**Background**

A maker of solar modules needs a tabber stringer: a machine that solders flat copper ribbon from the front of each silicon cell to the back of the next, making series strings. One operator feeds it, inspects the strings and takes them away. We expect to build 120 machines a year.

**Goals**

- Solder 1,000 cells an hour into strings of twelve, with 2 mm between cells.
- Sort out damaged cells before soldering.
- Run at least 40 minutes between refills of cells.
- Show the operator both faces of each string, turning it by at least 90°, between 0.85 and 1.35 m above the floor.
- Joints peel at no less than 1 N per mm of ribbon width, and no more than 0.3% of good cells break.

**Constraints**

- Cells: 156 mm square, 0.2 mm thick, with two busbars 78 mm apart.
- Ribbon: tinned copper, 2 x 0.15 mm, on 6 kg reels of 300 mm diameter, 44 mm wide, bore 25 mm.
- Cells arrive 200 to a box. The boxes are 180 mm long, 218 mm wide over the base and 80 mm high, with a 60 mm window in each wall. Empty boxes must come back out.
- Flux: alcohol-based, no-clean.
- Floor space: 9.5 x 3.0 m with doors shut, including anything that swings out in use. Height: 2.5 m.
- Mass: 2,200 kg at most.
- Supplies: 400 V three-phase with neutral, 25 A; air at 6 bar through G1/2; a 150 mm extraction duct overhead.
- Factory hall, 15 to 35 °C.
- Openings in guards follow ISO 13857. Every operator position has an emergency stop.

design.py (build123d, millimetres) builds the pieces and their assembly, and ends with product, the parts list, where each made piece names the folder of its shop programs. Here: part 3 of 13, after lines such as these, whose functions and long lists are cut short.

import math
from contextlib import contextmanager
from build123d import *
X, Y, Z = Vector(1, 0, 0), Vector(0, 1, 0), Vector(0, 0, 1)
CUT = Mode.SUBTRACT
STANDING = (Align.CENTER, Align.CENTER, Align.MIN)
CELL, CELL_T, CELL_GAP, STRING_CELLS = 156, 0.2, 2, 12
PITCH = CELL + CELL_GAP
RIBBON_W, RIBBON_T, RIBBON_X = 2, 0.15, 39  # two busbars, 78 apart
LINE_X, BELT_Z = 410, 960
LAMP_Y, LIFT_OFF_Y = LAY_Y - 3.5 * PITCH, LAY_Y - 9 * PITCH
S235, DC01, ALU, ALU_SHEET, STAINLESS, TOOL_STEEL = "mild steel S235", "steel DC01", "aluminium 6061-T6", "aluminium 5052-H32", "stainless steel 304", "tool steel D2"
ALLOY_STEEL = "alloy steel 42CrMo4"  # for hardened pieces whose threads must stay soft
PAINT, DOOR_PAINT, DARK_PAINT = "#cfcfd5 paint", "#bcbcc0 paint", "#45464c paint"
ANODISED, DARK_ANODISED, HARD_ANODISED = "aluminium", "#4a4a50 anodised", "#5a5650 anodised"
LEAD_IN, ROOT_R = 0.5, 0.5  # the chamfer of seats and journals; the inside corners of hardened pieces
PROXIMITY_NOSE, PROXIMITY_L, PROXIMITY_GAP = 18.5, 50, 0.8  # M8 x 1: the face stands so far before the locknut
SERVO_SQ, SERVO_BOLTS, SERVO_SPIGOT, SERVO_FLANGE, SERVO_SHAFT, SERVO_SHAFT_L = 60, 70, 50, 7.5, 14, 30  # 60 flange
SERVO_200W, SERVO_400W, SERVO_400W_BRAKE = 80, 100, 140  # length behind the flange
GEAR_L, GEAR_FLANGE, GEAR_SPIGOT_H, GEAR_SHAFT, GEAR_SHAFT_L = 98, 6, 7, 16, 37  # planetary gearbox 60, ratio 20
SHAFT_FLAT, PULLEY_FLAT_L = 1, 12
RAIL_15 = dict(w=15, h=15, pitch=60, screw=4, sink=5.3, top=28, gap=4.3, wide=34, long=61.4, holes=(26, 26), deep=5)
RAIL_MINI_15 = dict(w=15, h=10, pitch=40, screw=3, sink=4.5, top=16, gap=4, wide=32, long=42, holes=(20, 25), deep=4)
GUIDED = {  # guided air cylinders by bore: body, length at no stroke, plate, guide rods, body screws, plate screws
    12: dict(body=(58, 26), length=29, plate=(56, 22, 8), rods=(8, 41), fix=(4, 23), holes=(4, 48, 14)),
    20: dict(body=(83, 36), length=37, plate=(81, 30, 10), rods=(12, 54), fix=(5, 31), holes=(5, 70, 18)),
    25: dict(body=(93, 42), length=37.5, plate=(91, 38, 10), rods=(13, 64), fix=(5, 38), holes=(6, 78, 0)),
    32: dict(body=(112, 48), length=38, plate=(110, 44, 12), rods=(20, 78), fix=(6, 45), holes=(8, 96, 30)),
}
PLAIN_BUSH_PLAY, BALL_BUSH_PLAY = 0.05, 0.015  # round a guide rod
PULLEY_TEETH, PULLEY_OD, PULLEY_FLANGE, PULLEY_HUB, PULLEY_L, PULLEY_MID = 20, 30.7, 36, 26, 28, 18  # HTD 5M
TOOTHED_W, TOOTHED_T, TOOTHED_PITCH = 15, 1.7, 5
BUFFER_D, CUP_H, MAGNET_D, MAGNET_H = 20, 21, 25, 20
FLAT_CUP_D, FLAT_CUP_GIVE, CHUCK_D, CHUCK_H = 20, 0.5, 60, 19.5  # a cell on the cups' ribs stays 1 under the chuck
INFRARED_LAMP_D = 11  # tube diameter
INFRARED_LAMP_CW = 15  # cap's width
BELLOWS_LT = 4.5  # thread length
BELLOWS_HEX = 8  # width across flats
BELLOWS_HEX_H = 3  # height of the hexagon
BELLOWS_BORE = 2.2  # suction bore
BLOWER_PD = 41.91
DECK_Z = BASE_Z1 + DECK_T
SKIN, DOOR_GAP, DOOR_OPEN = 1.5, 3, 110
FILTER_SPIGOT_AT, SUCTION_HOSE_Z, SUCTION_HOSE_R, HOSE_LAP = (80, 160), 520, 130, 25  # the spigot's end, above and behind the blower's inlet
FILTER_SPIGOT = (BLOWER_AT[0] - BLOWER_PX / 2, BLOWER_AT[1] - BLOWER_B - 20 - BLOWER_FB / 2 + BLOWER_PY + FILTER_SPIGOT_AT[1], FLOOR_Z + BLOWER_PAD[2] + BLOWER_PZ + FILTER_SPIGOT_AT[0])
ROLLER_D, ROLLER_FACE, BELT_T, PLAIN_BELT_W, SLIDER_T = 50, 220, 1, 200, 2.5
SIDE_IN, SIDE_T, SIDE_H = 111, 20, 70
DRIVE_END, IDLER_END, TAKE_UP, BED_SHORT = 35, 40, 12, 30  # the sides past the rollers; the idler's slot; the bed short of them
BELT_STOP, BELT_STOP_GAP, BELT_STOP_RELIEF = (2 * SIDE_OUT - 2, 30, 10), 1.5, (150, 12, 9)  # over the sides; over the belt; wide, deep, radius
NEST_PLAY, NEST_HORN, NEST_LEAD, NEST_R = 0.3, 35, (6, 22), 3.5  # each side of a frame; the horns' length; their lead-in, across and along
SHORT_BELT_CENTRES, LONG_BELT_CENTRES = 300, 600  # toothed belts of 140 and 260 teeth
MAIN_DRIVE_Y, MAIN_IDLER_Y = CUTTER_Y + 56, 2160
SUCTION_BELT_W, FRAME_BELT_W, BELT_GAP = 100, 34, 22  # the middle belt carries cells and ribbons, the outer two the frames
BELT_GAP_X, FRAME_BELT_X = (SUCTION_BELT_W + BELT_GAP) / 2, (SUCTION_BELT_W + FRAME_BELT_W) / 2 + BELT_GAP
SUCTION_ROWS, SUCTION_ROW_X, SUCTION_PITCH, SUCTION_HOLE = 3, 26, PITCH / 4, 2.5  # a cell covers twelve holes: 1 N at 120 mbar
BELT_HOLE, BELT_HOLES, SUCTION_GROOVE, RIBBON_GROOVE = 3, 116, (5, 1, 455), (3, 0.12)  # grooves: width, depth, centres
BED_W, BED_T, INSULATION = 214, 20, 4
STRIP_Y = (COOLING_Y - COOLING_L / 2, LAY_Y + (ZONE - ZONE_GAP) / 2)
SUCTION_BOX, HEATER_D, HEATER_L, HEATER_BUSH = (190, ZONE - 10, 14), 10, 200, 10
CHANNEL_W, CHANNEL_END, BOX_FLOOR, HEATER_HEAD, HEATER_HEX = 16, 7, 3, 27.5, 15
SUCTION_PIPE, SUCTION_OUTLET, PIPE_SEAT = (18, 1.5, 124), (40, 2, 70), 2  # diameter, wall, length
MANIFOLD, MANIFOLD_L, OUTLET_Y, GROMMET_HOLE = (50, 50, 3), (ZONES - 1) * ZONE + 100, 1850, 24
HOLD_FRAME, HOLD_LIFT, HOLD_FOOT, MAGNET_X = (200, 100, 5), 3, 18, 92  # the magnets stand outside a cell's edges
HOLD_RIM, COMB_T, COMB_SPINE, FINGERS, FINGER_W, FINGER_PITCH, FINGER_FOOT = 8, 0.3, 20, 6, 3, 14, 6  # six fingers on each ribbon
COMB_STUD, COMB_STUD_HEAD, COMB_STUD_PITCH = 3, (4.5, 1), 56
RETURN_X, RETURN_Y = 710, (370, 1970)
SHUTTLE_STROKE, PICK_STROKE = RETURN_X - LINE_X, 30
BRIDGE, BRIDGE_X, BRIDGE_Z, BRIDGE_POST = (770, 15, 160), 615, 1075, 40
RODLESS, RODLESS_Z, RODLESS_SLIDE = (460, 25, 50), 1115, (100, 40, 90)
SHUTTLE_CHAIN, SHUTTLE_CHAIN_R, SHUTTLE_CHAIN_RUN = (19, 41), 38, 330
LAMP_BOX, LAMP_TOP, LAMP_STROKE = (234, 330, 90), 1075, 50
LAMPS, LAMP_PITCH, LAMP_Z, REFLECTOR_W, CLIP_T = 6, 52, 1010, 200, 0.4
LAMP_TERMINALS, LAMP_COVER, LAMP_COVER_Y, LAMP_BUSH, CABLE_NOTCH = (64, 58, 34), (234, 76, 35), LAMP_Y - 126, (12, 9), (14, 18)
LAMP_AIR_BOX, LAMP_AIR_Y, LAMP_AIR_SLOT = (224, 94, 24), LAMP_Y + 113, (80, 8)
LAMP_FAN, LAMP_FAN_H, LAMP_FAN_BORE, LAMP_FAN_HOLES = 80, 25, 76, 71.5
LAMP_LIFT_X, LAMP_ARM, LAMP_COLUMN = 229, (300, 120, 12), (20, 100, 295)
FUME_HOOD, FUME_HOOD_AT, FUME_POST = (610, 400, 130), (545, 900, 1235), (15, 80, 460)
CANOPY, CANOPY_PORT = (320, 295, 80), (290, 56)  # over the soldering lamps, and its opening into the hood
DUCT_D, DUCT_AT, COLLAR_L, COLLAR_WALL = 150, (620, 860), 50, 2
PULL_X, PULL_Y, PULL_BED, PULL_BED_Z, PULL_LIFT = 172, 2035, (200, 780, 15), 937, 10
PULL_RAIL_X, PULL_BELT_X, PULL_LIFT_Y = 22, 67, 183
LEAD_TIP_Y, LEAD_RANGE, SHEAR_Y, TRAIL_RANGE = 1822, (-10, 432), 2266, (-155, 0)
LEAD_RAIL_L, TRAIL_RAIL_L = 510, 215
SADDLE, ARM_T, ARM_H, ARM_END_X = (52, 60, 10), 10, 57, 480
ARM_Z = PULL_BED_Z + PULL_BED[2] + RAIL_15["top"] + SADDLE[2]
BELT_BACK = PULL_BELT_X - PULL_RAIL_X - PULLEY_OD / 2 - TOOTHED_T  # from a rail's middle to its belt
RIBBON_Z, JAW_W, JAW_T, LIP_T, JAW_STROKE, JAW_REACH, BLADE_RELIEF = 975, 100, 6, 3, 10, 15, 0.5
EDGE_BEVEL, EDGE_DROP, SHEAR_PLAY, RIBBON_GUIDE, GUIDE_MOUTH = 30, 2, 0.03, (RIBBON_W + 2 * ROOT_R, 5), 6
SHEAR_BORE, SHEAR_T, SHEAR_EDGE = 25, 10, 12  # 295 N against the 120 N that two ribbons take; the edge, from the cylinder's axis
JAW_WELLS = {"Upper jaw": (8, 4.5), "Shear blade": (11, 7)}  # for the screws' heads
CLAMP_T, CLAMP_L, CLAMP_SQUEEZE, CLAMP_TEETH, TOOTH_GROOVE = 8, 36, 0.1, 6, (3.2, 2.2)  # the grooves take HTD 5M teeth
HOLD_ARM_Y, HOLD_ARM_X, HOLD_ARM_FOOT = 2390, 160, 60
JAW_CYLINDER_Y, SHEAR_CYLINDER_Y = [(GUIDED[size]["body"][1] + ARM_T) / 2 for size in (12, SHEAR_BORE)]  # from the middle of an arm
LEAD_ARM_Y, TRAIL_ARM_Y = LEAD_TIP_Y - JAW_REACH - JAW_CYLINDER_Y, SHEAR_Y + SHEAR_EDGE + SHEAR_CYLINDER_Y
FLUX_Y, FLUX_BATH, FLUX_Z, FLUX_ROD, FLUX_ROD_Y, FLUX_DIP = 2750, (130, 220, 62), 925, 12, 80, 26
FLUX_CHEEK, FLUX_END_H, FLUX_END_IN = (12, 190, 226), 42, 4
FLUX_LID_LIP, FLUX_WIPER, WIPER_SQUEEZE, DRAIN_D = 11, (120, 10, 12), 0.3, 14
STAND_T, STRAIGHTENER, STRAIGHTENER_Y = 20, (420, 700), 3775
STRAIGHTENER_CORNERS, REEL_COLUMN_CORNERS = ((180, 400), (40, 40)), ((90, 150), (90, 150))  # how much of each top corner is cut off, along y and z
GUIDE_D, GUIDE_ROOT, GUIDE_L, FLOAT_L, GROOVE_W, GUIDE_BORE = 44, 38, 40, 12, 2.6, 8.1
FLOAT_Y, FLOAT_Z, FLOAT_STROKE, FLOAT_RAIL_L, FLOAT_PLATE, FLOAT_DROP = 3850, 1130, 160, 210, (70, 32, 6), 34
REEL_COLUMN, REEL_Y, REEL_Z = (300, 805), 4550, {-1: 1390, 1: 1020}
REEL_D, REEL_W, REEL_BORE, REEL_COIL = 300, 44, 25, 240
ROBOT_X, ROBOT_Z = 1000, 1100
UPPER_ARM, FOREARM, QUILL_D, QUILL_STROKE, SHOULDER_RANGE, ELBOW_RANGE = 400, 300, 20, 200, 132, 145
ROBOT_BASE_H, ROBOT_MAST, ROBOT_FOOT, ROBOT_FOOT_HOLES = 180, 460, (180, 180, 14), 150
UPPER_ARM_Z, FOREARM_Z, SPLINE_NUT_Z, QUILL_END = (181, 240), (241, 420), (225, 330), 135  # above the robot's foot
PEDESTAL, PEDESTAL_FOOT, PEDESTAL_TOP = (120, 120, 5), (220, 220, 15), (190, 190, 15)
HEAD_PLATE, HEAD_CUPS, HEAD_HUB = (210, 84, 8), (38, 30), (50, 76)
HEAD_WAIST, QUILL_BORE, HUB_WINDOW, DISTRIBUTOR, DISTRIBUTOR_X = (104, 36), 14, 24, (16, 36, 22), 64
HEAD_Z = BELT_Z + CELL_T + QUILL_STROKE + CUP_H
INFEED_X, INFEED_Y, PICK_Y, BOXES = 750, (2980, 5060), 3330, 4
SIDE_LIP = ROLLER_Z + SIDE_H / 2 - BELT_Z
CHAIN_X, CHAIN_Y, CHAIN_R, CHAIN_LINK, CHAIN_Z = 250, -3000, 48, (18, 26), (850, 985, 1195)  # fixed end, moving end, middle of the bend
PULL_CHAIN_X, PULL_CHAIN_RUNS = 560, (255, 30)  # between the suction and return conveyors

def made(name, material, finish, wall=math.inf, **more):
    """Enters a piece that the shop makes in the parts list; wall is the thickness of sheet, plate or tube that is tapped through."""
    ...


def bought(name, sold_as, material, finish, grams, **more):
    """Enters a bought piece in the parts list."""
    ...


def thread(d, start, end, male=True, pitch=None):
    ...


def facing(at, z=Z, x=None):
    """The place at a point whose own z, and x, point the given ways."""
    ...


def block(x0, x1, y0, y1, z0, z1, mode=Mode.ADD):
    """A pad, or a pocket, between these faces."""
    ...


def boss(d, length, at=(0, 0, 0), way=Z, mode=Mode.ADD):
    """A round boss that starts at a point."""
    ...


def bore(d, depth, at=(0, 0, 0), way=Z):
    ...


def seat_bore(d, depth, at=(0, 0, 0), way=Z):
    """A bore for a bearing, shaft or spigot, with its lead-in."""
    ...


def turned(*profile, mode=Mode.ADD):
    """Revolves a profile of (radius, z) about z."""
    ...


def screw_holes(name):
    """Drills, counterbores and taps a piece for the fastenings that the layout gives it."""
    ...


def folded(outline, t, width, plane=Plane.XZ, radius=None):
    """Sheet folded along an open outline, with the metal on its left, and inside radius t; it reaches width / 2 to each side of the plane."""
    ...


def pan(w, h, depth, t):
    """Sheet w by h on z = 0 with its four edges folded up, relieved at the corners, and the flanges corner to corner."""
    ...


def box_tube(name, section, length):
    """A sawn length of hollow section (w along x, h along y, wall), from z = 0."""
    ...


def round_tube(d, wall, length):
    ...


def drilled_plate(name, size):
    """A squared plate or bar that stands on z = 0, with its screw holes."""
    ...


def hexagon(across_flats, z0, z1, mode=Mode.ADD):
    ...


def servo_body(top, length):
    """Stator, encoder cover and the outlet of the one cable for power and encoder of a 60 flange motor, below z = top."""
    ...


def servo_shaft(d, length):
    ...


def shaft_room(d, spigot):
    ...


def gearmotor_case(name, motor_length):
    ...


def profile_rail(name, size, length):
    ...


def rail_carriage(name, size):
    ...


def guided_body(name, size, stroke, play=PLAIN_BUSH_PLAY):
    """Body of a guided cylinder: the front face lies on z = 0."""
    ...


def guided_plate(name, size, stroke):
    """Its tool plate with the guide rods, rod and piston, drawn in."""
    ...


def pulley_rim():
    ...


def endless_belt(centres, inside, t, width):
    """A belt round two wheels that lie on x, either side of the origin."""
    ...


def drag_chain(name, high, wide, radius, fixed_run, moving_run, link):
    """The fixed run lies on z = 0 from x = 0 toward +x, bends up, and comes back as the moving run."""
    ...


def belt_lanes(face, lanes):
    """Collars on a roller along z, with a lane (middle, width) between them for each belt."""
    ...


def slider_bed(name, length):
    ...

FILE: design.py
@bought("Suction filter", "inline vacuum filter G1 1/4, paper cartridge, side spigot 40", "steel", "zinc steel", 1100, threads=[thread(BLOWER_PD, (0, 0, 0), (0, 0, -15), pitch=2.309)])
def make_suction_filter():
    with BuildPart() as canister:
        turned((0, -15), (BLOWER_PD / 2, -15), (BLOWER_PD / 2, 0), (24, 0), (24, 60), (47, 70), (47, 200), (40, 210), (0, 210))
        boss(SUCTION_OUTLET[0], FILTER_SPIGOT_AT[0], (0, 0, FILTER_SPIGOT_AT[1]), X)
        bore(34, 90, (0, 0, -15))
        bore(91, 126, (0, 0, 72))
        bore(36, FILTER_SPIGOT_AT[0], (0, 0, FILTER_SPIGOT_AT[1]), X)
    return canister.part


@bought("Suction hose", "silicone suction hose 40 with wire spiral, 1200 long, with a worm clamp at each end", "silicone", "#a04838 plastic", 620, flexible=True)
def make_suction_hose():
    top, reach = DECK_Z - SUCTION_OUTLET[2] + HOSE_LAP, math.dist(FILTER_SPIGOT[:2], (LINE_X - BELT_GAP_X, OUTLET_Y))
    with BuildPart() as hose:
        with BuildLine(Plane.XZ):
            FilletPolyline((0, top), (0, SUCTION_HOSE_Z), (reach, SUCTION_HOSE_Z), (reach, FILTER_SPIGOT[2] - HOSE_LAP), radius=SUCTION_HOSE_R)
        with BuildSketch(Plane.XY.offset(top)):
            Circle(SUCTION_OUTLET[0] / 2 + 3)
            Circle(SUCTION_OUTLET[0] / 2, mode=CUT)
        sweep()
        for x, end in ((0, top), (reach, FILTER_SPIGOT[2] - HOSE_LAP)):
            with BuildSketch(Plane.XY.offset(end + math.copysign(HOSE_LAP / 2, SUCTION_HOSE_Z - end))):  # the clamp's band
                with Locations((x, 0)):
                    Circle(SUCTION_OUTLET[0] / 2 + 4)
                    Circle(SUCTION_OUTLET[0] / 2 + 2, mode=CUT)
            extrude(amount=4.5, both=True)
    return hose.part


@bought("Thermal cut-out", "ceramic bimetal cut-out on an M4 stud, opens at 200 C, 10 A, with leads", "ceramic", "white plastic", 8, threads=[thread(4, (0, 0, 0), (0, 0, -6))])
def make_thermal_cut_out():
    with BuildPart() as switch:
        boss(4, 6, way=-Z)
        hexagon(16, 0, 3)
        boss(15, 12)
    return switch.part


@made("Front insulating strip", "mica sheet", "#b8b0a0 plastic")  # rigid silicone-bonded board, good for 500 C
def make_front_insulating_strip():
    return drilled_plate("Front insulating strip", (INSULATION, STRIP_Y[1] - STRIP_Y[0], BED_T + 4))


@bought("Cartridge heater", "cartridge heater 10 x 200, 230 V 400 W, with type K thermocouple, long M12 bush and angled leads", "stainless steel", "stainless steel", 95, threads=[thread(12, (0, 0, 0), (0, 0, HEATER_BUSH))])
def make_cartridge_heater():
    with BuildPart() as heater:
        boss(HEATER_D - 0.04, HEATER_L)
        boss(12, HEATER_BUSH)
        boss(14, HEATER_HEAD, way=-Z)
        hexagon(HEATER_HEX, -HEATER_HEAD - 3, 3 - HEATER_HEAD)  # outside the conveyor's side, for an open spanner
    return heater.part


@bought("Suction belt", "endless PTFE glass cloth belt 100 x 1, 4555 long, perforated, with two ribbon grooves", "PTFE", "#8a6a44 plastic", 830, flexible=True)
def make_suction_belt():
    centres, (wide, deep) = MAIN_IDLER_Y - MAIN_DRIVE_Y, RIBBON_GROOVE
    middle = SlotCenterToCenter(centres, ROLLER_D + BELT_T).wire()
    with BuildPart() as belt:
        add(endless_belt(centres, ROLLER_D, BELT_T, SUCTION_BELT_W))
        with Locations(*pair((0, 0, 0), Z * RIBBON_X)):  # the lower ribbons ride in these, and the cells lie flat over them
            add(endless_belt(centres, ROLLER_D + 2 * (BELT_T - deep), BELT_T, wide), mode=CUT)
        with Locations(*[facing(at, Z.cross(middle % (k / BELT_HOLES))) for k in range(BELT_HOLES) for at in row(middle @ (k / BELT_HOLES), Z * SUCTION_ROW_X, SUCTION_ROWS)]):
            Cylinder(BELT_HOLE / 2, 2 * BELT_T, mode=CUT)
    return belt.part


@bought("Frame belt", "endless PTFE glass cloth belt 34 x 1, 4555 long", "PTFE", "#8a6a44 plastic", 285, flexible=True)
def make_frame_belt():
    return endless_belt(MAIN_IDLER_Y - MAIN_DRIVE_Y, ROLLER_D, BELT_T, FRAME_BELT_W)


BELT_MOTOR = "AC servo gearmotor 0.4 kW with one-cable encoder, planetary gearbox 60, ratio 20"


@bought("Belt gearmotor case", BELT_MOTOR, "aluminium and steel", "black paint", 2660)
def make_belt_gearmotor_case():
    return gearmotor_case("Belt gearmotor case", SERVO_400W)


@bought("Belt gearmotor shaft", BELT_MOTOR, "alloy steel 42CrMo4", "steel", 110)
def make_belt_gearmotor_shaft():
    return servo_shaft(GEAR_SHAFT, GEAR_SHAFT_L)


@bought("Cell string", "string of twelve 156 mm silicon cells", "silicon", "#1b2a5e plastic", 145, prop=True)
def make_cell_string():
    with BuildPart() as string:
        with GridLocations(1, PITCH, 1, STRING_CELLS):
            Box(CELL, CELL, CELL_T, align=STANDING)
        with Locations((0, 0, -RIBBON_T)), GridLocations(2 * RIBBON_X, 1, 2, 1):  # the tabs above and below, drawn unbroken
            Box(RIBBON_W, STRING_CELLS * PITCH - 10, CELL_T + 2 * RIBBON_T, align=STANDING)
    return string.part


# ---- Hold-down frames, return conveyor, shuttle
def hold_down_frame(staked):
    """Two studs under its spine take the comb; they stand plain until they are staked."""
    (w, length, t), (head, high) = HOLD_FRAME, COMB_STUD_HEAD
    with BuildPart() as frame:
        with BuildSketch():
            RectangleRounded(w, length, 4)
            with GridLocations(2 * RIBBON_X, 1, 2, 1):  # the lamps shine on each ribbon through a window
                RectangleRounded(2 * (RIBBON_X - HOLD_RIM), length - 2 * HOLD_RIM, 5, mode=CUT)
        extrude(amount=HOLD_LIFT + t)
        Box(w - 2 * HOLD_FOOT, length, HOLD_LIFT, align=STANDING, mode=CUT)  # it stands on the outer belts and bridges the cell
        for y in (-COMB_STUD_PITCH / 2, COMB_STUD_PITCH / 2):
            boss(COMB_STUD, COMB_T + high * (1 if staked else (head / COMB_STUD) ** 2), (0, y, HOLD_LIFT), -Z)
            if staked:
                boss(head, high, (0, y, HOLD_LIFT - COMB_T), -Z)
    return frame.part


@made("Hold-down frame", "stainless steel 430", "stainless steel", set=True)
def make_hold_down_frame():
    return hold_down_frame(staked=True)


@made("Ribbon spring", "stainless spring steel 301", "stainless steel", flexible=True)
def make_ribbon_spring():
    low, high, length = CELL_T + RIBBON_T, HOLD_LIFT - COMB_T, (FINGERS - 1) * FINGER_PITCH + FINGER_W
    finger = [(COMB_SPINE / 2 + 4, high), (RIBBON_X - FINGER_FOOT / 2, low), (RIBBON_X + FINGER_FOOT / 2, low)]
    with BuildPart() as spring:
        folded([(-x, z) for x, z in finger[::-1]] + finger, COMB_T, length, radius=5)
        with BuildSketch():
            with GridLocations(COMB_SPINE + RIBBON_X, FINGER_PITCH, 2, FINGERS - 1):
                RectangleRounded(RIBBON_X, FINGER_PITCH - FINGER_W, 1.5)
            with GridLocations(1, COMB_STUD_PITCH, 1, 2):
                Circle(COMB_STUD / 2 + 0.1)
        extrude(amount=HOLD_LIFT, mode=CUT)
    return spring.part


def light_side(name, centres):
    with BuildPart() as side:
        Box(SIDE_T, centres + 2 * DRIVE_END, SIDE_H)
        screw_holes(name)
    return side.part


def belt_stop(name, horns):
    """It lies across a conveyor's sides with its face on y = 0; two lands square up the frame or box that the belt brings, and two horns centre a frame."""
    (w, deep, t), (wide, relief, r) = BELT_STOP, BELT_STOP_RELIEF
    drop, half = SIDE_LIP - BELT_STOP_GAP, HOLD_FRAME[0] / 2 + NEST_PLAY
    with BuildPart() as stop:
        with BuildSketch(Plane.XY.offset(-drop)) as outline:
            right = [(half, 0), (half, NEST_LEAD[1] - NEST_HORN), (half + NEST_LEAD[0], -NEST_HORN), (w / 2, -NEST_HORN), (w / 2, deep)] if horns else [(w / 2, 0), (w / 2, deep)]
            Polygon(*right, *[(-x, y) for x, y in right[::-1]], align=None)
            for s in (-1, 1) * horns:
                fillet(outline.vertices().sort_by_distance((s * half, 0, 0))[0], NEST_R)
            RectangleRounded(wide, 2 * relief, r, mode=CUT)
        extrude(amount=drop + t)
        for s in (-1, 1):
            block(s * (SIDE_IN - 1), s * w, -w, w, -drop, 0, CUT)
        screw_holes(name)
    return stop.part


@made("Belt end stop", "acetal (POM)", "white plastic")
def make_belt_end_stop():
    return belt_stop("Belt end stop", horns=False)


@made("Frame nest", "acetal (POM)", "white plastic")
def make_frame_nest():
    return belt_stop("Frame nest", horns=True)


@made("Return side", ALU, ANODISED)
def make_return_side():
    return light_side("Return side", RETURN_Y[1] - RETURN_Y[0])


@made("Return bed", STAINLESS, "stainless steel", wall=SLIDER_T)
def make_return_bed():
    return slider_bed("Return bed", RETURN_Y[1] - RETURN_Y[0] - 2 * BED_SHORT)


@bought("Return belt", "endless silicone-faced conveyor belt 200 x 1, polyester ply, 3345 long", "rubber", "#3a3a3c plastic", 750, flexible=True)
def make_return_belt():
    return endless_belt(RETURN_Y[1] - RETURN_Y[0], ROLLER_D, BELT_T, PLAIN_BELT_W)


def roller_spindle(name):
    with BuildPart() as spindle:
        Cylinder(7, 2 * SIDE_IN)
        Cylinder(18, ROLLER_FACE - 30)
        for s in (-1, 1):
            boss(38, 2.5, (0, 0, s * SIDE_IN), Z * -s)  # end caps
        screw_holes(name)
    return spindle.part


def roller_shell():
    with BuildPart() as shell:
        belt_lanes(ROLLER_FACE - 4, [(0, PLAIN_BELT_W)])
        Cylinder(7.05, ROLLER_FACE, mode=CUT)
        Cylinder(19, ROLLER_FACE - 29.8, mode=CUT)
    return shell.part


@bought("Motor roller spindle", "motor roller 50 x 222, brushless 24 V 40 W with planetary gear, 2 N m", "steel", "steel", 900)
def make_motor_roller_spindle():
    return roller_spindle("Motor roller spindle")


@bought("Motor roller shell", "motor roller 50 x 222, brushless 24 V 40 W with planetary gear, 2 N m", "steel", "zinc steel", 480)
def make_motor_roller_shell():
    return roller_shell()


@bought("Tail roller spindle", "conveyor roller 50 x 222 on ball bearings, tapped M8", "steel", "steel", 260)
def make_tail_roller_spindle():
    return roller_spindle("Tail roller spindle")


@bought("Tail roller shell", "conveyor roller 50 x 222 on ball bearings, tapped M8", "steel", "zinc steel", 440)
def make_tail_roller_shell():
    return roller_shell()


@made("Shuttle bridge", ALU, ANODISED, wall=BRIDGE[1])
def make_shuttle_bridge():
    return drilled_plate("Shuttle bridge", BRIDGE)


@made("Bridge post", ALU, ANODISED)
def make_bridge_post():
    return drilled_plate("Bridge post", (BRIDGE_POST, BRIDGE_POST, BRIDGE_Z + BRIDGE[2] - DECK_Z))


SHUTTLE_CYLINDER = "guided rodless air cylinder 16 x 300 with two reed switches"


@bought("Shuttle cylinder body", SHUTTLE_CYLINDER, "aluminium", ANODISED, 1100)
def make_shuttle_cylinder_body():
    length, t, w = RODLESS
    run = (SHUTTLE_STROKE + RODLESS_SLIDE[0]) / 2
    with BuildPart() as body:  # along z; its back lies on x = 0
        block(0, t, -w / 2, w / 2, -run, run)
        for s in (-1, 1):
            block(0, t + 8, -w / 2, w / 2, s * run, s * length / 2)  # end caps with the cushions
            block(12, 18, s * (w / 2 - 4), s * w / 2, -run, run, CUT)  # guide tracks
        screw_holes("Shuttle cylinder body")
    return body.part


@bought("Shuttle cylinder carriage", SHUTTLE_CYLINDER, "aluminium", ANODISED, 420)
def make_shuttle_cylinder_carriage():
    (length, high, wide), (_, t, w) = RODLESS_SLIDE, RODLESS
    with BuildPart() as carriage:
        block(12.1, high, -wide / 2 - 5, wide / 2 - 5, -length / 2, length / 2)
        block(17.9, t + 0.1, -w / 2 - 0.1, w / 2 + 0.1, -length, length, CUT)
        block(0, t, 3.9 - w / 2, w / 2 - 3.9, -length, length, CUT)
        screw_holes("Shuttle cylinder carriage")
    return carriage.part


@made("Magnet bar", ALU, ANODISED)
def make_magnet_bar():
    return drilled_plate("Magnet bar", (HEAD_PLATE[0], 30, 8))


@bought("Shuttle drag chain", "drag chain 15 x 30 inside, R 38, travel 300", "pa6 glass filled", "black plastic", 190)
def make_shuttle_drag_chain():
    return drag_chain("Shuttle drag chain", *SHUTTLE_CHAIN, SHUTTLE_CHAIN_R, SHUTTLE_CHAIN_RUN, SHUTTLE_CHAIN_RUN - SHUTTLE_STROKE / 2, 26)


@made("Shuttle chain carrier", ALU_SHEET, ANODISED)
def make_shuttle_chain_carrier():
    high = BRIDGE_Z + BRIDGE[2] + 2 * SHUTTLE_CHAIN_R + SHUTTLE_CHAIN[0] + 1 - (RODLESS_Z + RODLESS_SLIDE[2] / 2 - 5)
    with BuildPart() as carrier:
        folded([(-45, high), (0, high), (0, 0), (24, 0)], 2, 40, Plane.YZ)
        screw_holes("Shuttle chain carrier")
    return carrier.part


# ---- Lamp head and fume hood
@made("Lamp column", ALU, ANODISED)
def make_lamp_column():
    return drilled_plate("Lamp column", LAMP_COLUMN)


@bought("Lamp cylinder body", "guided air cylinder 32 x 50 with two reed switches and pilot check valve", "aluminium", ANODISED, 1000)
def make_lamp_cylinder_body():
    return guided_body("Lamp cylinder body", 32, LAMP_STROKE)


@bought("Lamp cylinder plate", "guided air cylinder 32 x 50 with two reed switches and pilot check valve", "steel", "steel", 980)
def make_lamp_cylinder_plate():
    return guided_plate("Lamp cylinder plate", 32, LAMP_STROKE)


@made("Lamp arm", ALU, ANODISED, wall=LAMP_ARM[2])
def make_lamp_arm():
    return drilled_plate("Lamp arm", LAMP_ARM)


@made("Lamp housing", ALU_SHEET, ANODISED, wall=2)
def make_lamp_housing():
    with BuildPart() as housing:
        pan(*LAMP_BOX, 2)
        with BuildSketch(Plane.YZ):  # cooling air for the lamps' end seals
            with Locations((0, 32)):
                with GridLocations(LAMP_PITCH / 2, 1, 2 * LAMPS - 1, 1):
                    SlotOverall(36, 8, rotation=90)
        extrude(amount=LAMP_BOX[0], both=True, mode=CUT)
        with BuildSketch():  # it comes in from the air box, beside the reflector
            with Locations((0, LAMP_Y - LAMP_AIR_Y)):
                with GridLocations(REFLECTOR_W + LAMP_AIR_SLOT[1] / 2, 1, 2, 1):
                    SlotOverall(*LAMP_AIR_SLOT, rotation=90)
        extrude(amount=2, mode=CUT)
        screw_holes("Lamp housing")
    return housing.part


@made("Lamp reflector", "aluminium 1050-H14", "polished aluminium", wall=SKIN)
def make_lamp_reflector():
    half, depth = REFLECTOR_W / 2, LAMP_TOP - 2 - LAMP_Z
    with BuildPart() as reflector:
        folded([(-half, depth + 20), (-half, 0), (half, 0), (half, depth + 20)], SKIN, LAMP_BOX[1] - 12)
        with Locations((0, 0, depth)):  # the lamps pass these openings
            with GridLocations(1, LAMP_PITCH, 1, LAMPS):
                Box(REFLECTOR_W, INFRARED_LAMP_CW + 1, INFRARED_LAMP_D + 1, mode=CUT)
        screw_holes("Lamp reflector")
    return reflector.part


@made("Lamp clip strip", "stainless spring steel 301", "stainless steel", flexible=True)
def make_lamp_clip_strip():
    """It holds one bank, and its origin lies on the middle lamp's axis; a pair of jaws, lanced from each opening, grips each cap."""
    half = INFRARED_LAMP_CW / 2 - 0.1
    with BuildPart() as strip:
        block(0, CLIP_T, 2 - 1.5 * LAMP_PITCH, 1.5 * LAMP_PITCH - 2, -12, 26)
        for y in (-LAMP_PITCH, 0, LAMP_PITCH):
            block(0, CLIP_T, y - 14, y + 14, -6.5, 6.5, CUT)
            folded([(0, y + 16), (0, y + half), (8, y + half)], CLIP_T, 6, Plane.XY, radius=4 * CLIP_T)
            folded([(8, y - half), (0, y - half), (0, y - 16)], CLIP_T, 6, Plane.XY, radius=4 * CLIP_T)
        screw_holes("Lamp clip strip")
    return strip.part


@bought("Pyrometer", "miniature infrared pyrometer head M12 x 1, type K output, 0 to 500 C", "stainless steel", "stainless steel", 40, threads=[thread(12, (0, 0, 0), (0, 0, -11), pitch=1)])
def make_pyrometer():
    with BuildPart() as head:
        boss(12, 11, way=-Z)
        hexagon(14, 0, 17)
    return head.part


@bought("Lamp terminal block", "steatite distribution block 64 x 58 x 34, four poles, 450 V 24 A, with earthing foot", "steatite", "#e8e2d0 plastic", 190)
def make_lamp_terminal_block():
    with BuildPart() as terminals:
        Box(*LAMP_TERMINALS, align=STANDING)
        fillet(terminals.edges().filter_by(Axis.Z), 3)
        with Locations((0, 0, LAMP_TERMINALS[2])):  # the wells of the clamping screws
            with GridLocations(LAMP_TERMINALS[0] - 12, 13, 2, 4):
                Hole(3, 8)
        screw_holes("Lamp terminal block")
    return terminals.part


@made("Lamp terminal cover", ALU_SHEET, ANODISED)
def make_lamp_terminal_cover():
    with BuildPart() as cover:
        pan(*LAMP_COVER, SKIN)
        with BuildSketch(Plane.YZ):  # it drops over the supply cable
            with Locations((0, LAMP_COVER[2])):
                SlotOverall(2 * CABLE_NOTCH[1], CABLE_NOTCH[0], rotation=90)
        extrude(amount=-LAMP_COVER[0], mode=CUT)
        screw_holes("Lamp terminal cover")
    return cover.part


@bought("Lamp lead grommet", "silicone grommet, hole 12, bore 9, wall 2", "silicone", "#a04838 plastic", 0.5, flexible=True)
def make_lamp_lead_grommet():
    hole, inner = LAMP_BUSH[0] / 2, LAMP_BUSH[1] / 2
    with BuildPart() as grommet:
        turned((inner, 1.5), (hole + 1.5, 1.5), (hole + 1.5, 0), (hole, 0), (hole, -2), (hole + 0.5, -2), (hole - 0.5, -4), (inner, -4))
    return grommet.part


@made("Lamp air box", ALU_SHEET, ANODISED, wall=2)
def make_lamp_air_box():
    with BuildPart() as box:
        pan(*LAMP_AIR_BOX, 2)
        bore(LAMP_FAN_BORE, 2)
        screw_holes("Lamp air box")
    return box.part


COOLING_FAN = "axial fan 80 x 25 with brushless motor, all metal, ball bearings, 24 V 5 W, 4800 rpm, 110 m3/h"


@bought("Lamp fan housing", COOLING_FAN, "aluminium", "black paint", 130)
def make_lamp_fan_housing():
    with BuildPart() as housing:
        with BuildSketch():
            RectangleRounded(LAMP_FAN, LAMP_FAN, 4)
            Circle(LAMP_FAN_BORE / 2, mode=CUT)
        extrude(amount=LAMP_FAN_H)
        for angle in (0, 90):
            Box(LAMP_FAN, 4, 2.5, rotation=(0, 0, angle), align=STANDING)
        turned((0, 0), (16, 0), (16, 3), (3, 3), (3, 9), (11, 9), (11, 18), (0, 18))
        screw_holes("Lamp fan housing")
    return housing.part


@bought("Lamp fan rotor", COOLING_FAN, "aluminium", "black paint", 35)
def make_lamp_fan_rotor():
    with BuildPart() as rotor:
        boss(32, 19, (0, 0, 4))
        with Locations((0, 0, 13.5)):
            with PolarLocations(24, 7):
                Box(24, 18, 1, rotation=(50, 0, 0))
        turned((0, 4), (3.1, 4), (3.1, 8.9), (11.5, 8.9), (11.5, 18.1), (0, 18.1), mode=CUT)
    return rotor.part


@made("Fume hood post", ALU, ANODISED)
def make_fume_hood_post():
    return drilled_plate("Fume hood post", FUME_POST)


def canopy_port(y):
    """The opening between hood and canopy, in the wall at y."""
    with BuildSketch(Plane.XZ.offset(-y)) as port:
        with Locations((0, CANOPY[2] / 2)):
            RectangleRounded(*CANOPY_PORT, 5)
    return port.sketch


@made("Fume hood", STAINLESS, "stainless steel")
def make_fume_hood():
    port = Pos(LINE_X - FUME_HOOD_AT[0], 0, 0) * canopy_port(-FUME_HOOD[1] / 2)
    with BuildPart() as hood:
        pan(*FUME_HOOD, SKIN)
        bore(DUCT_D - 2 * COLLAR_WALL, SKIN, (DUCT_AT[0] - FUME_HOOD_AT[0], FUME_HOOD_AT[1] - DUCT_AT[1], 0))
        extrude(port, amount=SKIN, both=True, mode=CUT)
        screw_holes("Fume hood")
    return hood.part


@made("Lamp canopy", STAINLESS, "stainless steel")
def make_lamp_canopy():
    port = canopy_port(CANOPY[1] / 2)
    with BuildPart() as canopy:
        pan(*CANOPY, SKIN)
        extrude(port, amount=SKIN, both=True, mode=CUT)
    return canopy.part


@made("Duct collar", STAINLESS, "stainless steel")
def make_duct_collar():
    return round_tube(DUCT_D, COLLAR_WALL, COLLAR_L)  # takes a 150 duct or hose


# ---- Ribbon puller
@made("Puller post", ALU, ANODISED)
def make_puller_post():
    return drilled_plate("Puller post", (20, 100, PULL_BED_Z - PULL_LIFT - guided_reach(32) - DECK_Z))


@bought("Puller cylinder body", "guided air cylinder 32 x 10 with two reed switches", "aluminium", ANODISED, 560)
def make_puller_cylinder_body():
    return guided_body("Puller cylinder body", 32, PULL_LIFT)


@bought("Puller cylinder plate", "guided air cylinder 32 x 10 with two reed switches", "steel", "steel", 740)
def make_puller_cylinder_plate():
    return guided_plate("Puller cylinder plate", 32, PULL_LIFT)


@made("Puller bed", ALU, ANODISED, wall=PULL_BED[2])
def make_puller_bed():
    return drilled_plate("Puller bed", PULL_BED)


@bought("Leading rail", "profile rail and carriage 15, standard, 510 long, 11.4 kN", "bearing steel", "ground steel", 740)
def make_leading_rail():
    return profile_rail("Leading rail", RAIL_15, LEAD_RAIL_L)


@bought("Leading carriage", "profile rail and carriage 15, standard, 510 long, 11.4 kN", "bearing steel", "ground steel", 180)
def make_leading_carriage():
    return rail_carriage("Leading carriage", RAIL_15)


@bought("Trailing rail", "profile rail and carriage 15, standard, 215 long, 11.4 kN", "bearing steel", "ground steel", 312)
def make_trailing_rail():
    return profile_rail("Trailing rail", RAIL_15, TRAIL_RAIL_L)


@bought("Trailing carriage", "profile rail and carriage 15, standard, 215 long, 11.4 kN", "bearing steel", "ground steel", 180)
def make_trailing_carriage():
    return rail_carriage("Trailing carriage", RAIL_15)


@bought("Puller motor case", "AC servo motor 60 flange, 0.2 kW, 3000 rpm, with one-cable encoder", "aluminium and steel", "black paint", 836)
def make_puller_motor_case():
    with BuildPart() as case:
        servo_body(0, SERVO_200W)
        boss(SERVO_SPIGOT, 3)
        with Locations((0, 0, -SERVO_FLANGE - SERVO_200W)):
            with PolarLocations(SERVO_BOLTS / 2, 4, 45):
                Cylinder(5.5, SERVO_200W, align=STANDING, mode=CUT)  # room for the screws
        shaft_room(SERVO_SHAFT, 3)
        screw_holes("Puller motor case")
    return case.part


@bought("Puller motor shaft", "AC servo motor 60 flange, 0.2 kW, 3000 rpm, with one-cable encoder", "steel C45", "steel", 64)
def make_puller_motor_shaft():
    return servo_shaft(SERVO_SHAFT, SERVO_SHAFT_L)


BELT_IDLER = "idler pulley HTD 5M, 20 teeth, on ball bearings and an eccentric M8 tensioning stud"


@bought("Idler stud", BELT_IDLER, "steel", "zinc steel", 23, threads=[thread(8, (0, 0, 7), (0, 0, -5))])
def make_idler_stud():
    with BuildPart() as stud:
        turned((0, -5), (4, -5), (4, 7), (8, 7), (8, 7.9), (5, 7.9), (5, PULLEY_L + 0.1), (0, PULLEY_L + 0.1))
        hexagon(13, PULLEY_L + 0.1, PULLEY_L + 4)
    return stud.part


@bought("Idler pulley", BELT_IDLER, "aluminium 6061", ANODISED, 45)
def make_idler_pulley():
    with BuildPart() as pulley:
        pulley_rim()
        bore(10.1, PULLEY_L)
    return pulley.part


@bought("Long timing belt", "timing belt HTD 5M, 15 wide, endless, 1300 long, 260 teeth", "rubber", "black rubber", 78, flexible=True)
def make_long_timing_belt():
    return endless_belt(LONG_BELT_CENTRES, PULLEY_OD, TOOTHED_T, TOOTHED_W)  # drawn without its teeth


@bought("Proximity switch", "proximity switch M8 x 1 with locknut, flush, 1.5 mm, PNP 24 V, 2 m lead", "brass", "nickel", 16, threads=[thread(8, (0, 0, 0), (0, 0, PROXIMITY_NOSE), pitch=1)])
def make_proximity_switch():
    with BuildPart() as switch:
        boss(8, PROXIMITY_L, (0, 0, PROXIMITY_NOSE), -Z)
        hexagon(13, -4, 0)
    return switch.part


@made("Arm saddle", ALU, ANODISED)
def make_arm_saddle():
    with BuildPart() as saddle:
        block(BELT_BACK - SADDLE[0], BELT_BACK, -SADDLE[1] / 2, SADDLE[1] / 2, 0, SADDLE[2])
        block(RAIL_15["wide"] / 2 + 1, BELT_BACK, -SADDLE[1] / 2, SADDLE[1] / 2, -25, 0)  # the belt is clamped to this apron
        screw_holes("Arm saddle")
    return saddle.part

@made("Belt clamp", ALU, ANODISED)
def make_belt_clamp():
    step = TOOTHED_T - CLAMP_SQUEEZE
    with BuildPart() as clamp:
        block(0, CLAMP_T, -CLAMP_L / 2, CLAMP_L / 2, -25, 8)
        block(0, step, -CLAMP_L / 2, CLAMP_L / 2, -25, -9, CUT)
        with BuildSketch(Plane.YZ):  # six of the belt's teeth lie in these grooves
            with Locations((0, -17)), GridLocations(TOOTHED_PITCH, 1, CLAMP_TEETH, 1):
                SlotCenterToCenter(TOOTHED_W + 1, TOOTH_GROOVE[0], rotation=90)
        extrude(amount=step + TOOTH_GROOVE[1], mode=CUT)
        screw_holes("Belt clamp")
    return clamp.part


def puller_arm(name, rail_x, end_x):
    with BuildPart() as arm:
        block(rail_x - LINE_X - 24, end_x - LINE_X, -ARM_T / 2, ARM_T / 2, 0, ARM_H)
        screw_holes(name)
    return arm.part


@made("Leading arm", ALU, ANODISED)
def make_leading_arm():
    return puller_arm("Leading arm", PULL_X - PULL_RAIL_X, PULL_CHAIN_X + CHAIN_LINK[1] / 2 + 1)


@made("Trailing arm", ALU, ANODISED)
def make_trailing_arm():
    return puller_arm("Trailing arm", PULL_X + PULL_RAIL_X, ARM_END_X)


@made("Holding arm", ALU, ANODISED)
def make_holding_arm():
    x0, x1, x2 = HOLD_ARM_X - HOLD_ARM_FOOT / 2 - LINE_X, HOLD_ARM_X + HOLD_ARM_FOOT / 2 - LINE_X, ARM_END_X - LINE_X
    foot = PULL_BED_Z + PULL_BED[2] - ARM_Z
    with BuildPart() as arm:
        with BuildSketch(Plane.XZ) as outline:
            Polygon((x0, foot), (x1, foot), (x1, 0), (x2, 0), (x2, ARM_H), (x0, ARM_H), align=None)
            fillet(outline.vertices().sort_by_distance((x1, 0, 0))[0], 9)
        extrude(amount=ARM_T / 2, both=True)
        screw_holes("Holding arm")
    return arm.part


@bought("Jaw cylinder body", "guided air cylinder 12 x 10 with two reed switches", "aluminium", ANODISED, 130)
def make_jaw_cylinder_body():
    return guided_body("Jaw cylinder body", 12, JAW_STROKE)


@bought("Jaw cylinder plate", "guided air cylinder 12 x 10 with two reed switches", "steel", "steel", 110)
def make_jaw_cylinder_plate():
    return guided_plate("Jaw cylinder plate", 12, JAW_STROKE)


SHEAR_CYLINDER = "guided air cylinder 25 x 10 on ball bushings, with two reed switches"


@bought("Shear cylinder body", SHEAR_CYLINDER, "aluminium", ANODISED, 480)
def make_shear_cylinder_body():
    return guided_body("Shear cylinder body", SHEAR_BORE, JAW_STROKE, BALL_BUSH_PLAY)


@bought("Shear cylinder plate", SHEAR_CYLINDER, "steel", "steel", 400)
def make_shear_cylinder_plate():
    return guided_plate("Shear cylinder plate", SHEAR_BORE, JAW_STROKE)


def jaw_wells(name, size):
    """Counterbores with a round corner, which bear hardening."""
    (d, depth), (_, u, v) = JAW_WELLS[name], GUIDED[size]["holes"]
    with BuildPart(mode=Mode.PRIVATE) as well:
        boss(d, depth)
        fillet(well.edges().sort_by(Axis.Z)[-1], ROOT_R)
    with Locations(*pair((0, v / 2, 0), X * u / 2)):
        add(well.part, mode=CUT)


@made("Upper jaw", TOOL_STEEL, "ground steel")
def make_upper_jaw():
    with BuildPart() as jaw:
        block(-JAW_W / 2, JAW_W / 2, -12, JAW_REACH, 0, JAW_T)
        jaw_wells("Upper jaw", 12)
        screw_holes("Upper jaw")
    return jaw.part


@made("Lower jaw", ALLOY_STEEL, "ground steel")
def make_lower_jaw():
    tip = JAW_CYLINDER_Y + JAW_REACH
    with BuildPart() as jaw:
        with BuildSketch(Plane.YZ) as section:  # the lip is bevelled to run in under the ribbon's stub
            Polygon((-ARM_T / 2, -LIP_T), (tip, -LIP_T), (tip, -1), (tip - 1 / math.tan(math.radians(EDGE_BEVEL)), 0), (ARM_T / 2, 0), (ARM_T / 2, ARM_Z - RIBBON_Z), (-ARM_T / 2, ARM_Z - RIBBON_Z), align=None)
            fillet(section.vertices().sort_by_distance((ARM_T / 2, 0, 0))[0], ROOT_R)
        extrude(amount=JAW_W / 2 + 15, both=True)
        screw_holes("Lower jaw")
    return jaw.part


@made("Shear anvil", ALLOY_STEEL, "ground steel")
def make_shear_anvil():
    """A rib with two ribbon guides, between the lips for clamp and shear; the holding clamp has a second one."""
    half = JAW_W / 2 + 15
    with BuildPart() as anvil:
        block(-half, half, SHEAR_Y - TRAIL_ARM_Y, JAW_CYLINDER_Y + JAW_REACH, -LIP_T, 0)
        block(-half, half, -ARM_T / 2, ARM_T / 2, 0, ARM_Z - RIBBON_Z)
        fillet(anvil.edges().filter_by(Axis.X).sort_by_distance((0, 0, 0))[:2], ROOT_R)
        with BuildSketch(Plane.XZ):  # ribbon guides
            with GridLocations(2 * RIBBON_X, 1, 2, 1):
                RectangleRounded(RIBBON_GUIDE[0], ARM_H, ROOT_R, align=(Align.CENTER, Align.MIN))
                with Locations((0, RIBBON_GUIDE[1])):
                    RectangleRounded(GUIDE_MOUTH, ARM_H, ROOT_R, align=(Align.CENTER, Align.MIN))
        extrude(amount=ARM_T, both=True, mode=CUT)
        screw_holes("Shear anvil")
    return anvil.part


@made("Shear blade", TOOL_STEEL, "ground steel")
def make_shear_blade():
    edge = SHEAR_EDGE + SHEAR_PLAY  # it is set to the anvil on a feeler before its screws are tightened
    heel = (JAW_REACH - edge) * math.tan(math.radians(EDGE_BEVEL)) - EDGE_DROP
    with BuildPart() as blade:
        with BuildSketch(Plane.YZ) as section:
            Polygon((-12, BLADE_RELIEF), (edge, BLADE_RELIEF), (edge, -EDGE_DROP), (JAW_REACH, heel), (JAW_REACH, SHEAR_T), (-12, SHEAR_T), align=None)
            fillet(section.vertices().sort_by_distance((edge, BLADE_RELIEF, 0))[0], ROOT_R)
        extrude(amount=JAW_W / 2, both=True)
        jaw_wells("Shear blade", SHEAR_BORE)
        screw_holes("Shear blade")
    return blade.part


# ---- Flux bath, straightener and reels
@made("Flux bath", "stainless steel 316", "stainless steel")
def make_flux_bath():
    w, length, h = FLUX_BATH
    with BuildPart() as trough:
        folded([(-w / 2, h), (-w / 2, 0), (w / 2, 0), (w / 2, h)], SKIN, length)
        screw_holes("Flux bath")
    return trough.part


@made("Flux bath end", "stainless steel 316", "stainless steel")
def make_flux_bath_end():
    with BuildPart() as end:  # it fills the trough's section, and the ribbons pass over it
        with BuildSketch() as outline:
            Rectangle(FLUX_BATH[0] - 2 * SKIN, FLUX_END_H, align=(Align.CENTER, Align.MIN))
            fillet(outline.vertices().group_by(Axis.Y)[0], SKIN)
        extrude(amount=SKIN)
    return end.part


@made("Flux rod", "stainless steel 316", "stainless steel")
def make_flux_rod():
    with BuildPart() as rod:
        Cylinder(FLUX_ROD / 2, FLUX_BATH[0] - 2 * SKIN)
        for z in (-RIBBON_X, RIBBON_X):
            turned((FLUX_ROD / 2 - 1, z - GROOVE_W / 2), (FLUX_ROD, z - GROOVE_W / 2), (FLUX_ROD, z + GROOVE_W / 2), (FLUX_ROD / 2 - 1, z + GROOVE_W / 2), mode=CUT)
        screw_holes("Flux rod")
    return rod.part


@made("Flux bath lid", "stainless steel 316", "stainless steel")
def make_flux_bath_lid():
    half, low = FLUX_BATH[1] / 2 + 2 * SKIN + 0.5, SKIN - FLUX_LID_LIP
    with BuildPart() as lid:  # it lies on the trough between the cheeks, with a lip over each end
        folded([(half, low), (half, SKIN), (-half, SKIN), (-half, low)], SKIN, FLUX_BATH[0] - 0.6, Plane.YZ)
    return lid.part


@made("Flux wiper", "felt", "white felt")
def make_flux_wiper():
    with BuildPart() as wiper:
        Box(*FLUX_WIPER, align=STANDING)
    return wiper.part


@bought("Flux drain cock", "mini ball valve DN 8, 316, weld end and hose tail", "stainless steel 316", "stainless steel", 70)
def make_flux_drain_cock():
    with BuildPart() as cock:  # shut
        boss(DRAIN_D, 62, way=-Z)
        hexagon(21, -42, -14)
        boss(8, 18, (0, 0, -28), Y)
        block(-16, 16, 18, 24, -33, -23)
        bore(8, 22, way=-Z)
        bore(8, 28, (0, 0, -62))
    return cock.part


@made("Flux cheek", ALU, ANODISED)
def make_flux_cheek():
    return drilled_plate("Flux cheek", FLUX_CHEEK)


def stand_plate(name, size, cut_off):
    """A plate on edge, along the line, with its top corners cut off."""
    (w, h), ((y0, z0), (y1, z1)) = size, cut_off
    with BuildPart() as plate:
        with BuildSketch(Plane.YZ):
            Polygon((-w / 2, 0), (w / 2, 0), (w / 2, h - z1), (w / 2 - y1, h), (y0 - w / 2, h), (-w / 2, h - z0), align=None)
        extrude(amount=STAND_T / 2, both=True)
        screw_holes(name)
    return plate.part


@made("Straightener plate", ALU, DARK_ANODISED)
def make_straightener_plate():
    return stand_plate("Straightener plate", STRAIGHTENER, STRAIGHTENER_CORNERS)


def grooved_roller(length, groove):
    with BuildPart() as roller:
        boss(GUIDE_D, length - 0.2, (0, 0, 0.1))
        turned((GUIDE_ROOT / 2, groove - GROOVE_W / 2), (GUIDE_D / 2, groove - GROOVE_W), (GUIDE_D / 2, groove + GROOVE_W), (GUIDE_ROOT / 2, groove + GROOVE_W / 2), mode=CUT)
        bore(GUIDE_BORE, length)
    return roller.part


@made("Guide roller", "acetal (POM)", "white plastic")
def make_guide_roller():
    return grooved_roller(GUIDE_L, RIBBON_X - STAND_T / 2)


@made("Floating roller", "acetal (POM)", "white plastic")
def make_floating_roller():
    return grooved_roller(FLOAT_L, RIBBON_X - STAND_T / 2 - RAIL_MINI_15["top"] - FLOAT_PLATE[2])


@bought("Dancer rail", "profile rail and carriage miniature 15, standard, 210 long, 4.61 kN", "bearing steel", "ground steel", 220)
def make_dancer_rail():
    return profile_rail("Dancer rail", RAIL_MINI_15, FLOAT_RAIL_L)


@bought("Dancer carriage", "profile rail and carriage miniature 15, standard, 210 long, 4.61 kN", "bearing steel", "ground steel", 60)
def make_dancer_carriage():
    return rail_carriage("Dancer carriage", RAIL_MINI_15)


@made("Dancer plate", STAINLESS, "stainless steel", wall=FLOAT_PLATE[2])
def make_dancer_plate():
    return drilled_plate("Dancer plate", FLOAT_PLATE)


@made("Reel column", ALU, DARK_ANODISED)
def make_reel_column():
    return stand_plate("Reel column", REEL_COLUMN, REEL_COLUMN_CORNERS)


REEL_MOTOR = "AC servo gearmotor 0.2 kW with one-cable encoder, planetary gearbox 60, ratio 20"


@bought("Reel gearmotor case", REEL_MOTOR, "aluminium and steel", "black paint", 2260)
def make_reel_gearmotor_case():
    return gearmotor_case("Reel gearmotor case", SERVO_200W)


@bought("Reel gearmotor shaft", REEL_MOTOR, "alloy steel 42CrMo4", "steel", 110)
def make_reel_gearmotor_shaft():
    return servo_shaft(GEAR_SHAFT, GEAR_SHAFT_L)


@made("Reel arbor", "stainless steel 303", "stainless steel")
def make_reel_arbor():
    with BuildPart() as arbor:  # the reel seats on z = 0
        turned((0, -16), (REEL_BORE / 2, -16), (REEL_BORE / 2, -6), (24, -6), (24, 0), (REEL_BORE / 2 - 0.05, 0), (REEL_BORE / 2 - 0.05, REEL_W - 3), (REEL_BORE / 2 - 2, REEL_W - 1), (0, REEL_W - 1))
        seat_bore(GEAR_SHAFT, 27, (0, 0, -16))
        screw_holes("Reel arbor")
    return arbor.part


@bought("Ribbon reel", "reel 300 x 44 of tinned copper ribbon 2 x 0.15, 6 kg", "ABS and copper", "#d8d8dc plastic", 6400)
def make_ribbon_reel():
    with BuildPart() as reel:
        turned((REEL_BORE / 2, 0), (REEL_D / 2, 0), (REEL_D / 2, 4), (REEL_COIL / 2, 4), (REEL_COIL / 2, REEL_W - 4), (REEL_D / 2, REEL_W - 4), (REEL_D / 2, REEL_W), (REEL_BORE / 2, REEL_W))
        with PolarLocations(55, 6):
            Hole(18)
    return reel.part


# ---- Robots: bought four-axis SCARA arms, drawn stretched along x
SCARA = "SCARA robot, 700 reach, 200 stroke, 6 kg, four AC servos with absolute encoders, strain wave reducers, quill brake"


def robot_bearing(x, z, play=0.0):
    """The output of a joint's reducer, or with play the room for it, below z."""
    mode = CUT if play else Mode.ADD
    boss(60 + 2 * play, 21 + play, (x, 0, z), -Z, mode)
    boss(80 + 2 * play, 10 + 2 * play, (x, 0, z - 11 + play), -Z, mode)


def robot_link(length, r0, r1, z0, z1):
    lean = math.asin((r0 - r1) / length)
    with BuildSketch(Plane.XY.offset(z0)) as outline:
        Circle(r0)
        with Locations((length, 0)):
            Circle(r1)
        Polygon(*[(x + r * math.sin(lean), s * r * math.cos(lean)) for x, r, s in ((0, r0, 1), (0, r0, -1), (length, r1, -1), (length, r1, 1))], align=None)
    extrude(outline.sketch, amount=z1 - z0)


@bought("Robot base", SCARA, "aluminium", "white paint", 8500)
def make_robot_base():
    with BuildPart() as base:
        Box(*ROBOT_FOOT, align=STANDING)
        boss(140, ROBOT_BASE_H)
        block(-150, 0, -60, 60, 0, ROBOT_BASE_H - 10)
        with BuildSketch(Plane.XZ):  # mast for the cable conduit
            Polygon((-150, 100), (-112, 100), (-112, 400), (-80, 430), (22, 430), (22, ROBOT_MAST), (-100, ROBOT_MAST), (-150, 410), align=None)
        extrude(amount=22, both=True)
        robot_bearing(0, UPPER_ARM_Z[0], 0.1)
        screw_holes("Robot base")
    return base.part


@bought("Robot upper arm", SCARA, "aluminium", "white paint", 3800)
def make_robot_upper_arm():
    with BuildPart() as arm:
        robot_link(UPPER_ARM, 60, 52, *UPPER_ARM_Z)
        fillet(arm.edges().group_by(Axis.Z)[-1], 8)
        robot_bearing(0, UPPER_ARM_Z[0])
        robot_bearing(UPPER_ARM, FOREARM_Z[0], 0.1)
    return arm.part


@bought("Robot forearm", SCARA, "aluminium", "white paint", 5200)
def make_robot_forearm():
    with BuildPart() as arm:
        robot_link(FOREARM, 62, 45, *FOREARM_Z)
        fillet(arm.edges().group_by(Axis.Z)[-1], 20)
        robot_bearing(0, FOREARM_Z[0])
        bore(40.2, FOREARM_Z[1], (FOREARM, 0, 0))
        bore(56.2, 10.2, (FOREARM, 0, FOREARM_Z[0] + 19.9))
    return arm.part


@bought("Robot spline nut", SCARA, "steel", "steel", 400)
def make_robot_spline_nut():
    with BuildPart() as nut:
        boss(40, SPLINE_NUT_Z[1] - SPLINE_NUT_Z[0], (0, 0, SPLINE_NUT_Z[0]))
        boss(56, 10, (0, 0, FOREARM_Z[0] + 20))
        bore(QUILL_D + 0.1, SPLINE_NUT_Z[1])
        block(-1.95, 1.95, QUILL_D / 2 - 1.9, 15, *SPLINE_NUT_Z)  # ball row
    return nut.part


@bought("Robot quill", SCARA, "steel", "ground steel", 800)
def make_robot_quill():
    top = SPLINE_NUT_Z[1] + QUILL_STROKE
    with BuildPart() as quill:
        boss(QUILL_D, top + 12 - QUILL_END, (0, 0, QUILL_END))
        block(-2, 2, QUILL_D / 2 - 2, QUILL_D, SPLINE_NUT_Z[0], top, CUT)  # ball track
        for z in (SPLINE_NUT_Z[0] - 8, top):
            boss(32, 8, (0, 0, z))  # stop collars
        block(QUILL_D / 2 - SHAFT_FLAT, QUILL_D, -10, 10, QUILL_END + 8, QUILL_END + 24, CUT)
        bore(QUILL_BORE, top + 12)  # for the hoses
    return quill.part


@made("Pedestal tube", S235, PAINT)
def make_pedestal_tube():
    return box_tube("Pedestal tube", PEDESTAL, ROBOT_Z - DECK_Z - PEDESTAL_FOOT[2] - PEDESTAL_TOP[2])


@made("Pedestal foot", S235, PAINT)
def make_pedestal_foot():
    return drilled_plate("Pedestal foot", PEDESTAL_FOOT)


@made("Pedestal top", S235, PAINT, wall=PEDESTAL_TOP[2])
def make_pedestal_top():
    return drilled_plate("Pedestal top", PEDESTAL_TOP)


@made("Head hub", ALU, ANODISED)
def make_head_hub():
    with BuildPart() as hub:
        boss(*HEAD_HUB)
        seat_bore(QUILL_D, HEAD_Z + HEAD_PLATE[2] + HEAD_HUB[1] - ROBOT_Z - QUILL_END, (0, 0, HEAD_HUB[1]), -Z)
        bore(QUILL_BORE + 2, HEAD_HUB[1])
        screw_holes("Head hub")
    return hub.part


@made("Head plate", ALU, ANODISED, wall=HEAD_PLATE[2])
def make_head_plate():
    with BuildPart() as plate:
        with BuildSketch() as outline:
            Rectangle(HEAD_WAIST[0], HEAD_PLATE[1])
            Rectangle(HEAD_PLATE[0], HEAD_WAIST[1])
            fillet(outline.vertices(), 9)
        extrude(amount=HEAD_PLATE[2])
        screw_holes("Head plate")
    return plate.part


@bought("Vacuum distributor", "push-in distributor for 4 mm hose, one inlet and four outlets, on an M5 stud", "PBT and brass", "black plastic", 22, threads=[thread(5, (0, 0, 0), (0, 0, -6))])
def make_vacuum_distributor():
    with BuildPart() as distributor:
        Box(*DISTRIBUTOR, align=STANDING)
        boss(5, 6, way=-Z)
    return distributor.part


@bought("Bernoulli chuck", "Bernoulli gripper 60 for solar cells, M5 male, 4 N", "aluminium", "#4f6ea6 paint", 70, threads=[thread(5, (0, 0, 0), (0, 0, 4.5))])
def make_bernoulli_chuck():
    with BuildPart() as chuck:
        turned((1.1, 4.5), (1.1, -CHUCK_H), (CHUCK_D / 2, -CHUCK_H), (CHUCK_D / 2, -12), (10, -8), (10, 0), (2.5, 0), (2.5, 4.5))
    return chuck.part


@bought("Flat cup", "flat wafer suction cup 20 with support ribs, 0.5 stroke, on its M5 stem", "silicone", "#d8d8d0 plastic", 8, threads=[thread(5, (0, 0, 0), (0, 0, BELLOWS_LT))])
def make_flat_cup():
    r, hole, ribs = FLAT_CUP_D / 2, BELLOWS_BORE / 2, FLAT_CUP_GIVE - CUP_H
    with BuildPart() as cup:
        turned((hole, BELLOWS_LT), (hole, ribs), (r - 2, ribs), (r - 0.5, -CUP_H), (r, -CUP_H), (r, 1 - CUP_H), (5, 4 - CUP_H), (5, 8 - CUP_H), (3.5, 8 - CUP_H), (3.5, 0), (2.5, 0), (2.5, BELLOWS_LT))
        hexagon(BELLOWS_HEX, -BELLOWS_HEX_H, 0)
        bore(BELLOWS_BORE, BELLOWS_HEX_H, way=-Z)
    return cup.part


# ---- Cell infeed
@made("Infeed side", ALU, ANODISED)
def make_infeed_side():
    return light_side("Infeed side", INFEED_Y[1] - INFEED_Y[0])


@made("Infeed bed", STAINLESS, "stainless steel", wall=SLIDER_T)
def make_infeed_bed():
    return slider_bed("Infeed bed", INFEED_Y[1] - INFEED_Y[0] - 2 * BED_SHORT)
